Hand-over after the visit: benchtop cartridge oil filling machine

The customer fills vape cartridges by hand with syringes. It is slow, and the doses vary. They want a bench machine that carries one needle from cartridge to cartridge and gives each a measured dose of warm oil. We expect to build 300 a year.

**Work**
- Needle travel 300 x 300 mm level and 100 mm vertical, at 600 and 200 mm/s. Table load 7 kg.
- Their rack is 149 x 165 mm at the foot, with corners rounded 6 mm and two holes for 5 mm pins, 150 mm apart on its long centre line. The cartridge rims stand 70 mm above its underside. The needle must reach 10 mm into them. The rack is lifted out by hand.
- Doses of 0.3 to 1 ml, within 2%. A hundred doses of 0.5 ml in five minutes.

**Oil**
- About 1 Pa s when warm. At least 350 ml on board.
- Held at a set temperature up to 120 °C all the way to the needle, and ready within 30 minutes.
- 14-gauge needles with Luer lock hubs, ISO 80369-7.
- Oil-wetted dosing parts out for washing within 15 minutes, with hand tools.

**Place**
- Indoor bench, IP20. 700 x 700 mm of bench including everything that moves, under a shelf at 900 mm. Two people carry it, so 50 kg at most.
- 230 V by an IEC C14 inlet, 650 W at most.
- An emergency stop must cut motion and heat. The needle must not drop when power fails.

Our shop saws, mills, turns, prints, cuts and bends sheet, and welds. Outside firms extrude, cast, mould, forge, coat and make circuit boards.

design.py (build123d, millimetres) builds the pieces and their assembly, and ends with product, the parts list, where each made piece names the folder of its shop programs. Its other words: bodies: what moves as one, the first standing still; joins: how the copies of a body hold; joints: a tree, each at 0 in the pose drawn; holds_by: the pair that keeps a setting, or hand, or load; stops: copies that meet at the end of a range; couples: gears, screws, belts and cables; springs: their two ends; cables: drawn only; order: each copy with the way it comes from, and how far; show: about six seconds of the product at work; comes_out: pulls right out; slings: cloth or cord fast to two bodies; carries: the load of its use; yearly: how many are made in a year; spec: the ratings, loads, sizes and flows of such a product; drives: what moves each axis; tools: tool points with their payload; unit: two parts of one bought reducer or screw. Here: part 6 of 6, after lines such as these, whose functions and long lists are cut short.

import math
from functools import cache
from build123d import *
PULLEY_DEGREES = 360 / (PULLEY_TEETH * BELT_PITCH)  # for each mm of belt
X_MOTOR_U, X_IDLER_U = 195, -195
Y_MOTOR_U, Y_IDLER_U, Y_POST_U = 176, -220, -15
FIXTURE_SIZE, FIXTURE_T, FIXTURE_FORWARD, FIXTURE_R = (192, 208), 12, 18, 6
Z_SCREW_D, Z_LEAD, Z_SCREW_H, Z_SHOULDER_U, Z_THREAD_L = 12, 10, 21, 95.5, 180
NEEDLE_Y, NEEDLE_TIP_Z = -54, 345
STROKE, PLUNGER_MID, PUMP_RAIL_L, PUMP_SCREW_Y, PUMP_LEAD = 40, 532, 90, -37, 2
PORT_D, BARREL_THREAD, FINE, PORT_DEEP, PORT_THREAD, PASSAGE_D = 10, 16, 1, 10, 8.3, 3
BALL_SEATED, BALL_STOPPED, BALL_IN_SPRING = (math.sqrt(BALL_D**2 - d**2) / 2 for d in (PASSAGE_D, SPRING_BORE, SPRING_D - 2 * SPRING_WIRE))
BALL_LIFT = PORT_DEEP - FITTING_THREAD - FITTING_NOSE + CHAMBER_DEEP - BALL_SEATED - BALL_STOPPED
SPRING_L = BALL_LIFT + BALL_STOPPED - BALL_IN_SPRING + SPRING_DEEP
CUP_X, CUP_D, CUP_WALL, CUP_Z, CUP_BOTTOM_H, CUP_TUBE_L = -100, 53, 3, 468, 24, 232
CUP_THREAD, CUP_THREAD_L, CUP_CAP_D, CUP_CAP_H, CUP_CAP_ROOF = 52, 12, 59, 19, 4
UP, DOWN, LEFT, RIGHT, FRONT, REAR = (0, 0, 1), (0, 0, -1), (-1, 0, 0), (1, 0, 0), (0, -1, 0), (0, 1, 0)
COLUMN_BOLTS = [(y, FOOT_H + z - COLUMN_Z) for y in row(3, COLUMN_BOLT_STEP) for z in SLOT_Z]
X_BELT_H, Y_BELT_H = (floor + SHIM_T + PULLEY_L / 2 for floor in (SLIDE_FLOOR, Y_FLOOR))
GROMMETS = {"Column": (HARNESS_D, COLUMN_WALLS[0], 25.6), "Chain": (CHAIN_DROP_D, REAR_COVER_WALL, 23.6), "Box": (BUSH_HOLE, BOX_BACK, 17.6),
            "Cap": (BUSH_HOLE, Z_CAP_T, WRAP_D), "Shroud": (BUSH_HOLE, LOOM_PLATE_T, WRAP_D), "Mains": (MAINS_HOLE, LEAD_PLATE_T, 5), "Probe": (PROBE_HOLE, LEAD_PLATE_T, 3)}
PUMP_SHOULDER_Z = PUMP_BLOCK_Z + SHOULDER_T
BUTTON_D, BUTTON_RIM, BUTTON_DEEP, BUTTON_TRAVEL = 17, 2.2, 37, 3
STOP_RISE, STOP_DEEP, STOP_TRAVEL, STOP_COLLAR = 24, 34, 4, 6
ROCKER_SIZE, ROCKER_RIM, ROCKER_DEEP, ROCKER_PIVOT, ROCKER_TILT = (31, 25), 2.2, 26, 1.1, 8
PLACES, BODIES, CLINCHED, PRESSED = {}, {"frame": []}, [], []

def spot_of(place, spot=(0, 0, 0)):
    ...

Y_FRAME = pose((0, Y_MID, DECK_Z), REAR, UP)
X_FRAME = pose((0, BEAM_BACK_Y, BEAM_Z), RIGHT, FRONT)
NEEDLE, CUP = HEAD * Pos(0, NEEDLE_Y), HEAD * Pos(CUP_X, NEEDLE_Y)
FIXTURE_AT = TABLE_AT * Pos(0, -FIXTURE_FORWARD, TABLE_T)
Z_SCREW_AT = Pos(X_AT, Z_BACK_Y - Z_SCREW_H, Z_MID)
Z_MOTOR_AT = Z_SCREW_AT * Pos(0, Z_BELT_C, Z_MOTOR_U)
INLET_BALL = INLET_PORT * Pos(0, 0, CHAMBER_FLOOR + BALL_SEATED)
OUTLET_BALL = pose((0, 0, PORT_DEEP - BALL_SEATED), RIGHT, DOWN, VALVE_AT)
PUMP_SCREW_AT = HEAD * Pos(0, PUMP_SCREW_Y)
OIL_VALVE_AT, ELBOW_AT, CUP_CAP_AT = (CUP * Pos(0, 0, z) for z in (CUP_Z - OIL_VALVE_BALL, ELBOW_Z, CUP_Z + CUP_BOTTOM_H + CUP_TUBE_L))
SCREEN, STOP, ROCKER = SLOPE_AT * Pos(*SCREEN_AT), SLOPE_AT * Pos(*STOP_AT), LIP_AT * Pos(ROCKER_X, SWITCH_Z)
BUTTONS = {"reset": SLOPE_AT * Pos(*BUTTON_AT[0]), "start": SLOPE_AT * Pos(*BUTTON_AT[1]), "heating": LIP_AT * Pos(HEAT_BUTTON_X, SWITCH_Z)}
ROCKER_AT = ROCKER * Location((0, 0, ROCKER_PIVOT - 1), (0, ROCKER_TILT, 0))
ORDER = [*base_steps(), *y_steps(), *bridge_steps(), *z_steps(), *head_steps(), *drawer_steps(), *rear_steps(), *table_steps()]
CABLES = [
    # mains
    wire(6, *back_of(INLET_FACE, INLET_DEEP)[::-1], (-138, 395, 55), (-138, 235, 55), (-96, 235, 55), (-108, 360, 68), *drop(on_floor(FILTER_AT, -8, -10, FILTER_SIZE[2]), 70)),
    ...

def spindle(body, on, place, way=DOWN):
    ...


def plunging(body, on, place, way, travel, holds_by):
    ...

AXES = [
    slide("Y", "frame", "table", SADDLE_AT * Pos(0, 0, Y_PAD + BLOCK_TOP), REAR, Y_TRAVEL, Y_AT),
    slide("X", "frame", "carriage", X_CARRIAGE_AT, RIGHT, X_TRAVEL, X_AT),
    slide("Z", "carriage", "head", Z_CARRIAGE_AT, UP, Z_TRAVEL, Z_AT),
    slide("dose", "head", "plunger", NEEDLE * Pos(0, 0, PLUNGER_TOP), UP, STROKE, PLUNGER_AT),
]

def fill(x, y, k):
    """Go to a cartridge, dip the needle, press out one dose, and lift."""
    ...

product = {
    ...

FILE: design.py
    "joins": [
        *[[f"Side trim-{k + 1}", f"{side} base side-1", "snap"] for k, side in enumerate(("Right", "Right", "Left", "Left"))],
        *[[f"Top trim-{k + 1}", f"{side} base side-1", "snap"] for k, side in enumerate(("Right", "Left"))],
        *[[f"Console cheek-{k}", f"Console {sheet}-1", "weld"] for k in (1, 2) for sheet in ("tray", "panel")],
        *[[f"Temperature controller-{k}", "Console panel-1", "snap"] for k in (1, 2)],
        ["Touchscreen glass-1", "Touchscreen-1", "glue"],
        ["Touchscreen-1", "Console panel-1", "snap"],  # its clips are drawn up by small screws from behind
        ["Power switch-1", "Console tray-1", "snap"],
        *[[f"Hole plug-{k + 1}", f"{'Right' if k < len(COLUMN_BOLTS) else 'Left'} column-1", "press"] for k in range(len(PLACES["Hole plug"]))],
        ["Long bush-1", "Left base side-1", "press"],
        *[[f"{name} grommet-1", f"{wall}-1", "snap"] for name, wall in zip(GROMMETS, ("Left column", "Beam rear cover", "Motor box", "Z top cap", "Loom plate", "Lead plate", "Lead plate"))],
        *CLINCHED,  # the sheet flows into an undercut of each nut, stud and standoff
        *PRESSED,
        *[[f"Rack pin-{k}", "Fixture plate-1", "press"] for k in (1, 2)],
        *[[f"Outer ring 695-{k + 1}", f"Idler-{k // 2 + 1}", "press"] for k in range(4)],
        ["Inner ring 608-1", "Z ball screw-1", "press"],
        ["Outer ring 608-1", "Screw block-2", "press"],
        ["Pump shroud side-1", "Pump shroud-1", "weld"],
        ["Cup bottom-1", "Cup tube-1", "weld"],
        *[[f"Cup clamp-{k}", "Cup tube-1", "clamp"] for k in (1, 2)],
        ["Heating mat-1", "Cup tube-1", "clamp"],  # its hooks and springs lie in the lagging's seam; unhooked, it lets the cup out for washing
        ["Lagging-1", "Heating mat-1", "glue"],
        *[[fitting, "Feed tube-1", "crimp"] for fitting in ("Elbow-1", "Tube nut-1")],  # a nut swages a ferrule on each end, and can be undone
        ["Cable tie-1", "Heating tape-1", "tie"],
    ],
    "joints": [
        *AXES,
        spindle("Y rotor", "frame", Y_FRAME * Pos(Y_MOTOR_U, 0)),
        spindle("Y idler", "frame", Y_FRAME * Pos(Y_IDLER_U, 0, Y_BELT_H)),
        spindle("X rotor", "frame", X_FRAME * Pos(X_MOTOR_U, 0)),
        spindle("X idler", "frame", X_FRAME * Pos(X_IDLER_U, 0, X_BELT_H)),
        spindle("Z screw", "carriage", Z_SCREW_AT * Pos(0, 0, Z_SHOULDER_U)),
        spindle("Z rotor", "carriage", Z_MOTOR_AT),
        spindle("pump rotor", "head", PUMP_SCREW_AT * Pos(0, 0, PUMP_SHOULDER_Z)),
        # Each ball is seated by its spring, and lifted to its stop by the oil
        plunging("inlet ball", "head", INLET_BALL, UP, BALL_LIFT, "load"),
        plunging("outlet ball", "head", OUTLET_BALL, UP, BALL_LIFT, "load"),
        {**spindle("valve handle", "head", OIL_VALVE_AT, REAR), "range": [0, 90], "holds_by": ["Oil valve-1", "Oil valve handle-1"]},
        {**spindle("cup cap", "head", CUP_CAP_AT, UP), "type": "screw", "pitch": FINE, "range": [0, 360 * CUP_THREAD_L / FINE], "comes_out": True},
        # Springs inside the bought switches bring them back; the heating button stays in until pressed again, the stop until twisted
        *[plunging(f"{job} button", "frame", BUTTONS[job], DOWN, BUTTON_TRAVEL, [f"{name}-{k}", f"{name} face-{k}"]) for job, name, k in (("reset", "Push button", 1), ("start", "Push button", 2), ("heating", "Heating button", 1))],
        plunging("stop head", "frame", STOP, DOWN, STOP_TRAVEL, ["Stop button-1", "Stop button head-1"]),
        {**spindle("rocker", "frame", ROCKER_AT, FRONT), "range": [0, 2 * ROCKER_TILT], "holds_by": ["Power switch-1", "Power switch rocker-1"]},
    ],
    "stops": [
        *[{"joint": axis["name"], "at": at, "between": [rider, f"Bumper-{2 * k + end + 1}"]} for k, (axis, rider) in enumerate(zip(AXES, ("Saddle-1", "X carriage-1", "Z carriage-1", "Plunger carriage-1"))) for end, at in enumerate(axis["range"])],
        {"joint": "inlet ball", "at": BALL_LIFT, "between": ["Check ball-1", "Valve body-1"]},
        {"joint": "outlet ball", "at": BALL_LIFT, "between": ["Check ball-2", "Nozzle-1"]},
    ],
    "couples": [
        *[{"follows": f"{axis} rotor", "drive": axis, "ratio": PULLEY_DEGREES, "between": [f"{axis} belt post-1", f"Axis pulley-{k}"], "belt": f"{axis} belt-1"} for axis, k in (("Y", 1), ("X", 2))],
        *[{"follows": f"{axis} idler", "drive": f"{axis} rotor", "between": [f"Idler-{k}", f"Axis pulley-{k}"], "belt": f"{axis} belt-1"} for axis, k in (("Y", 1), ("X", 2))],
        {"follows": "Z screw", "drive": "Z", "ratio": 360 / Z_LEAD, "between": ["Z ball screw-1", "Z ball nut-1"], "unit": True},
        {"follows": "Z rotor", "drive": "Z screw", "between": ["Z motor pulley-1", "Z screw pulley-1"], "belt": "Z belt-1"},
        {"follows": "pump rotor", "drive": "dose", "ratio": 360 / PUMP_LEAD, "between": ["Pump ball screw-1", "Pump ball nut-1"], "unit": True},
    ],
    "drives": [
        {"joint": "Y", "by": ["Axis motor-1", "Axis motor shaft-1"], "rated": 60, "peak": 120, "speed": 600},
        {"joint": "X", "by": ["Axis motor-2", "Axis motor shaft-2"], "rated": 40, "peak": 80, "speed": 600},
        {"joint": "Z", "by": ["Z motor-1", "Z motor shaft-1"], "rated": 220, "peak": 640, "speed": 200, "brake": True},
        {"joint": "dose", "by": ["Pump motor-1", "Pump motor shaft-1"], "rated": 500, "peak": 1070, "speed": 20},
    ],
    "tools": [
        {"on": "Needle-1", "at": spot_of(NEEDLE, (0, 0, NEEDLE_TIP_Z)), "payload_kg": 0.5},  # a full cup
        {"on": "Fixture plate-1", "at": spot_of(FIXTURE_AT, (0, 0, FIXTURE_T)), "payload_kg": 7},
    ],
    "springs": [{"copy": f"Valve spring-{k}", "from": [body, spot_of(ball, (0, 0, BALL_IN_SPRING))], "to": ["head", spot_of(ball, (0, 0, BALL_IN_SPRING + SPRING_L))]} for k, body, ball in ((1, "inlet ball", INLET_BALL), (2, "outlet ball", OUTLET_BALL))],
    "slings": [["Drag chain-1", "frame", "carriage"]],
    # Rails:
    #   230 V, 3 A: fused inlet, filter, two-pole rocker, terminal strip; from there the supply, both temperature controllers and the heating button.
    #   230 V heat, 1.2 A: heating button, contactor pole 1, two solid state relays (each switched by its controller), terminal strip, heater cable, plug, junction box.
    #     The cable's four cores are two lives, neutral and earth. The probes have a screened cable and plugs of their own, and stay out of the box.
    #     Zone 1 is the mat (150 W) with its own probe and 150 C cut-out. Zone 2 is the cartridge (100 W) behind the 140 C cut-out on the heater block,
    #     and beside it the tape (25 W) behind its own 80 C thermostat and 142 C thermal fuse.
    #   24 V, 14.6 A: the supply feeds the board (1.5 A with touchscreen, fan, contactor coil and brake) and, through contactor pole 3, the four drivers.
    #   5 V, 0.3 A: the board's regulator, for its processor, the drivers' inputs and the sensors.
    #   Earth: from the inlet to the rear panel; from there to frame and floor; from the floor to console, supply and pump plate, and through the plug to cup bottom and heater block.
    # X, Y, Z motors (2.8 A) and pump motor (1.7 A): one 4.2 A driver each (X's is set to 1.9 A, so that it can't tip the machine), 0.5 mm2, a plug at each motor; step and direction from the board's sockets X, Y, Z, pump.
    # Z brake (0.25 A): socket brake, through contactor pole 4. Fan (0.1 A): socket fan. The steppers have no encoders.
    # Sensors: sockets X sensor, Y sensor, Z sensor, pump sensors. Reset, start and stop: socket panel. Foot switch: socket pedal. Touchscreen: socket screen.
    # The sockets that carry 24 V are JST VH, the others JST XH, and each pin count has one pin-out: no lead fits a socket that would harm it.
    # Socket ready: both controllers' alarm contacts in series, closed at temperature; until then the board gives no dose.
    # The stop button's first contact opens the contactor's coil: drivers, heaters and brake lose their supply, and the brake closes.
    #   Its second tells the board, which keeps the coil off until reset is pressed.
    "cables": CABLES,
    "order": ORDER,
    "show": [
        {"move": {"start button": BUTTON_TRAVEL}, "seconds": 0.15}, {"move": {"start button": 0}, "seconds": 0.15},
        *[move for k, (x, y) in enumerate(((108, 160), (148, 160), (188, 160))) for move in fill(x, y, k)],
        {"move": {"Z": 0}, "seconds": 0.35}, {"move": {"X": 0, "Y": 0, "dose": 0}, "seconds": 1.5},
    ],
    "carries": [{"on": ["Fixture plate-1"], "newtons": 70}],
    "spec": {
        "grams": 38000,
        "volts": 230, "watts": 650, "ip": 20,
        "hot": {"Heating mat-1": 120, "Cartridge heater-1": 120, "Heating tape-1": 80},
        "loads": [{"in": "Barrel-1", "bar": 136}],
        "flows": [{"of": "oil", "bar": 5, "in": spot_of(CUP, (0, 0, CUP_Z + CUP_BOTTOM_H + 20)), "out": spot_of(NEEDLE, (0, 0, NEEDLE_TIP_Z + 2)),
                   "open": {"valve handle": 0, "inlet ball": BALL_LIFT, "outlet ball": BALL_LIFT}, "shut": {"valve handle": 90}, "bore": 0.5}],
    },
}
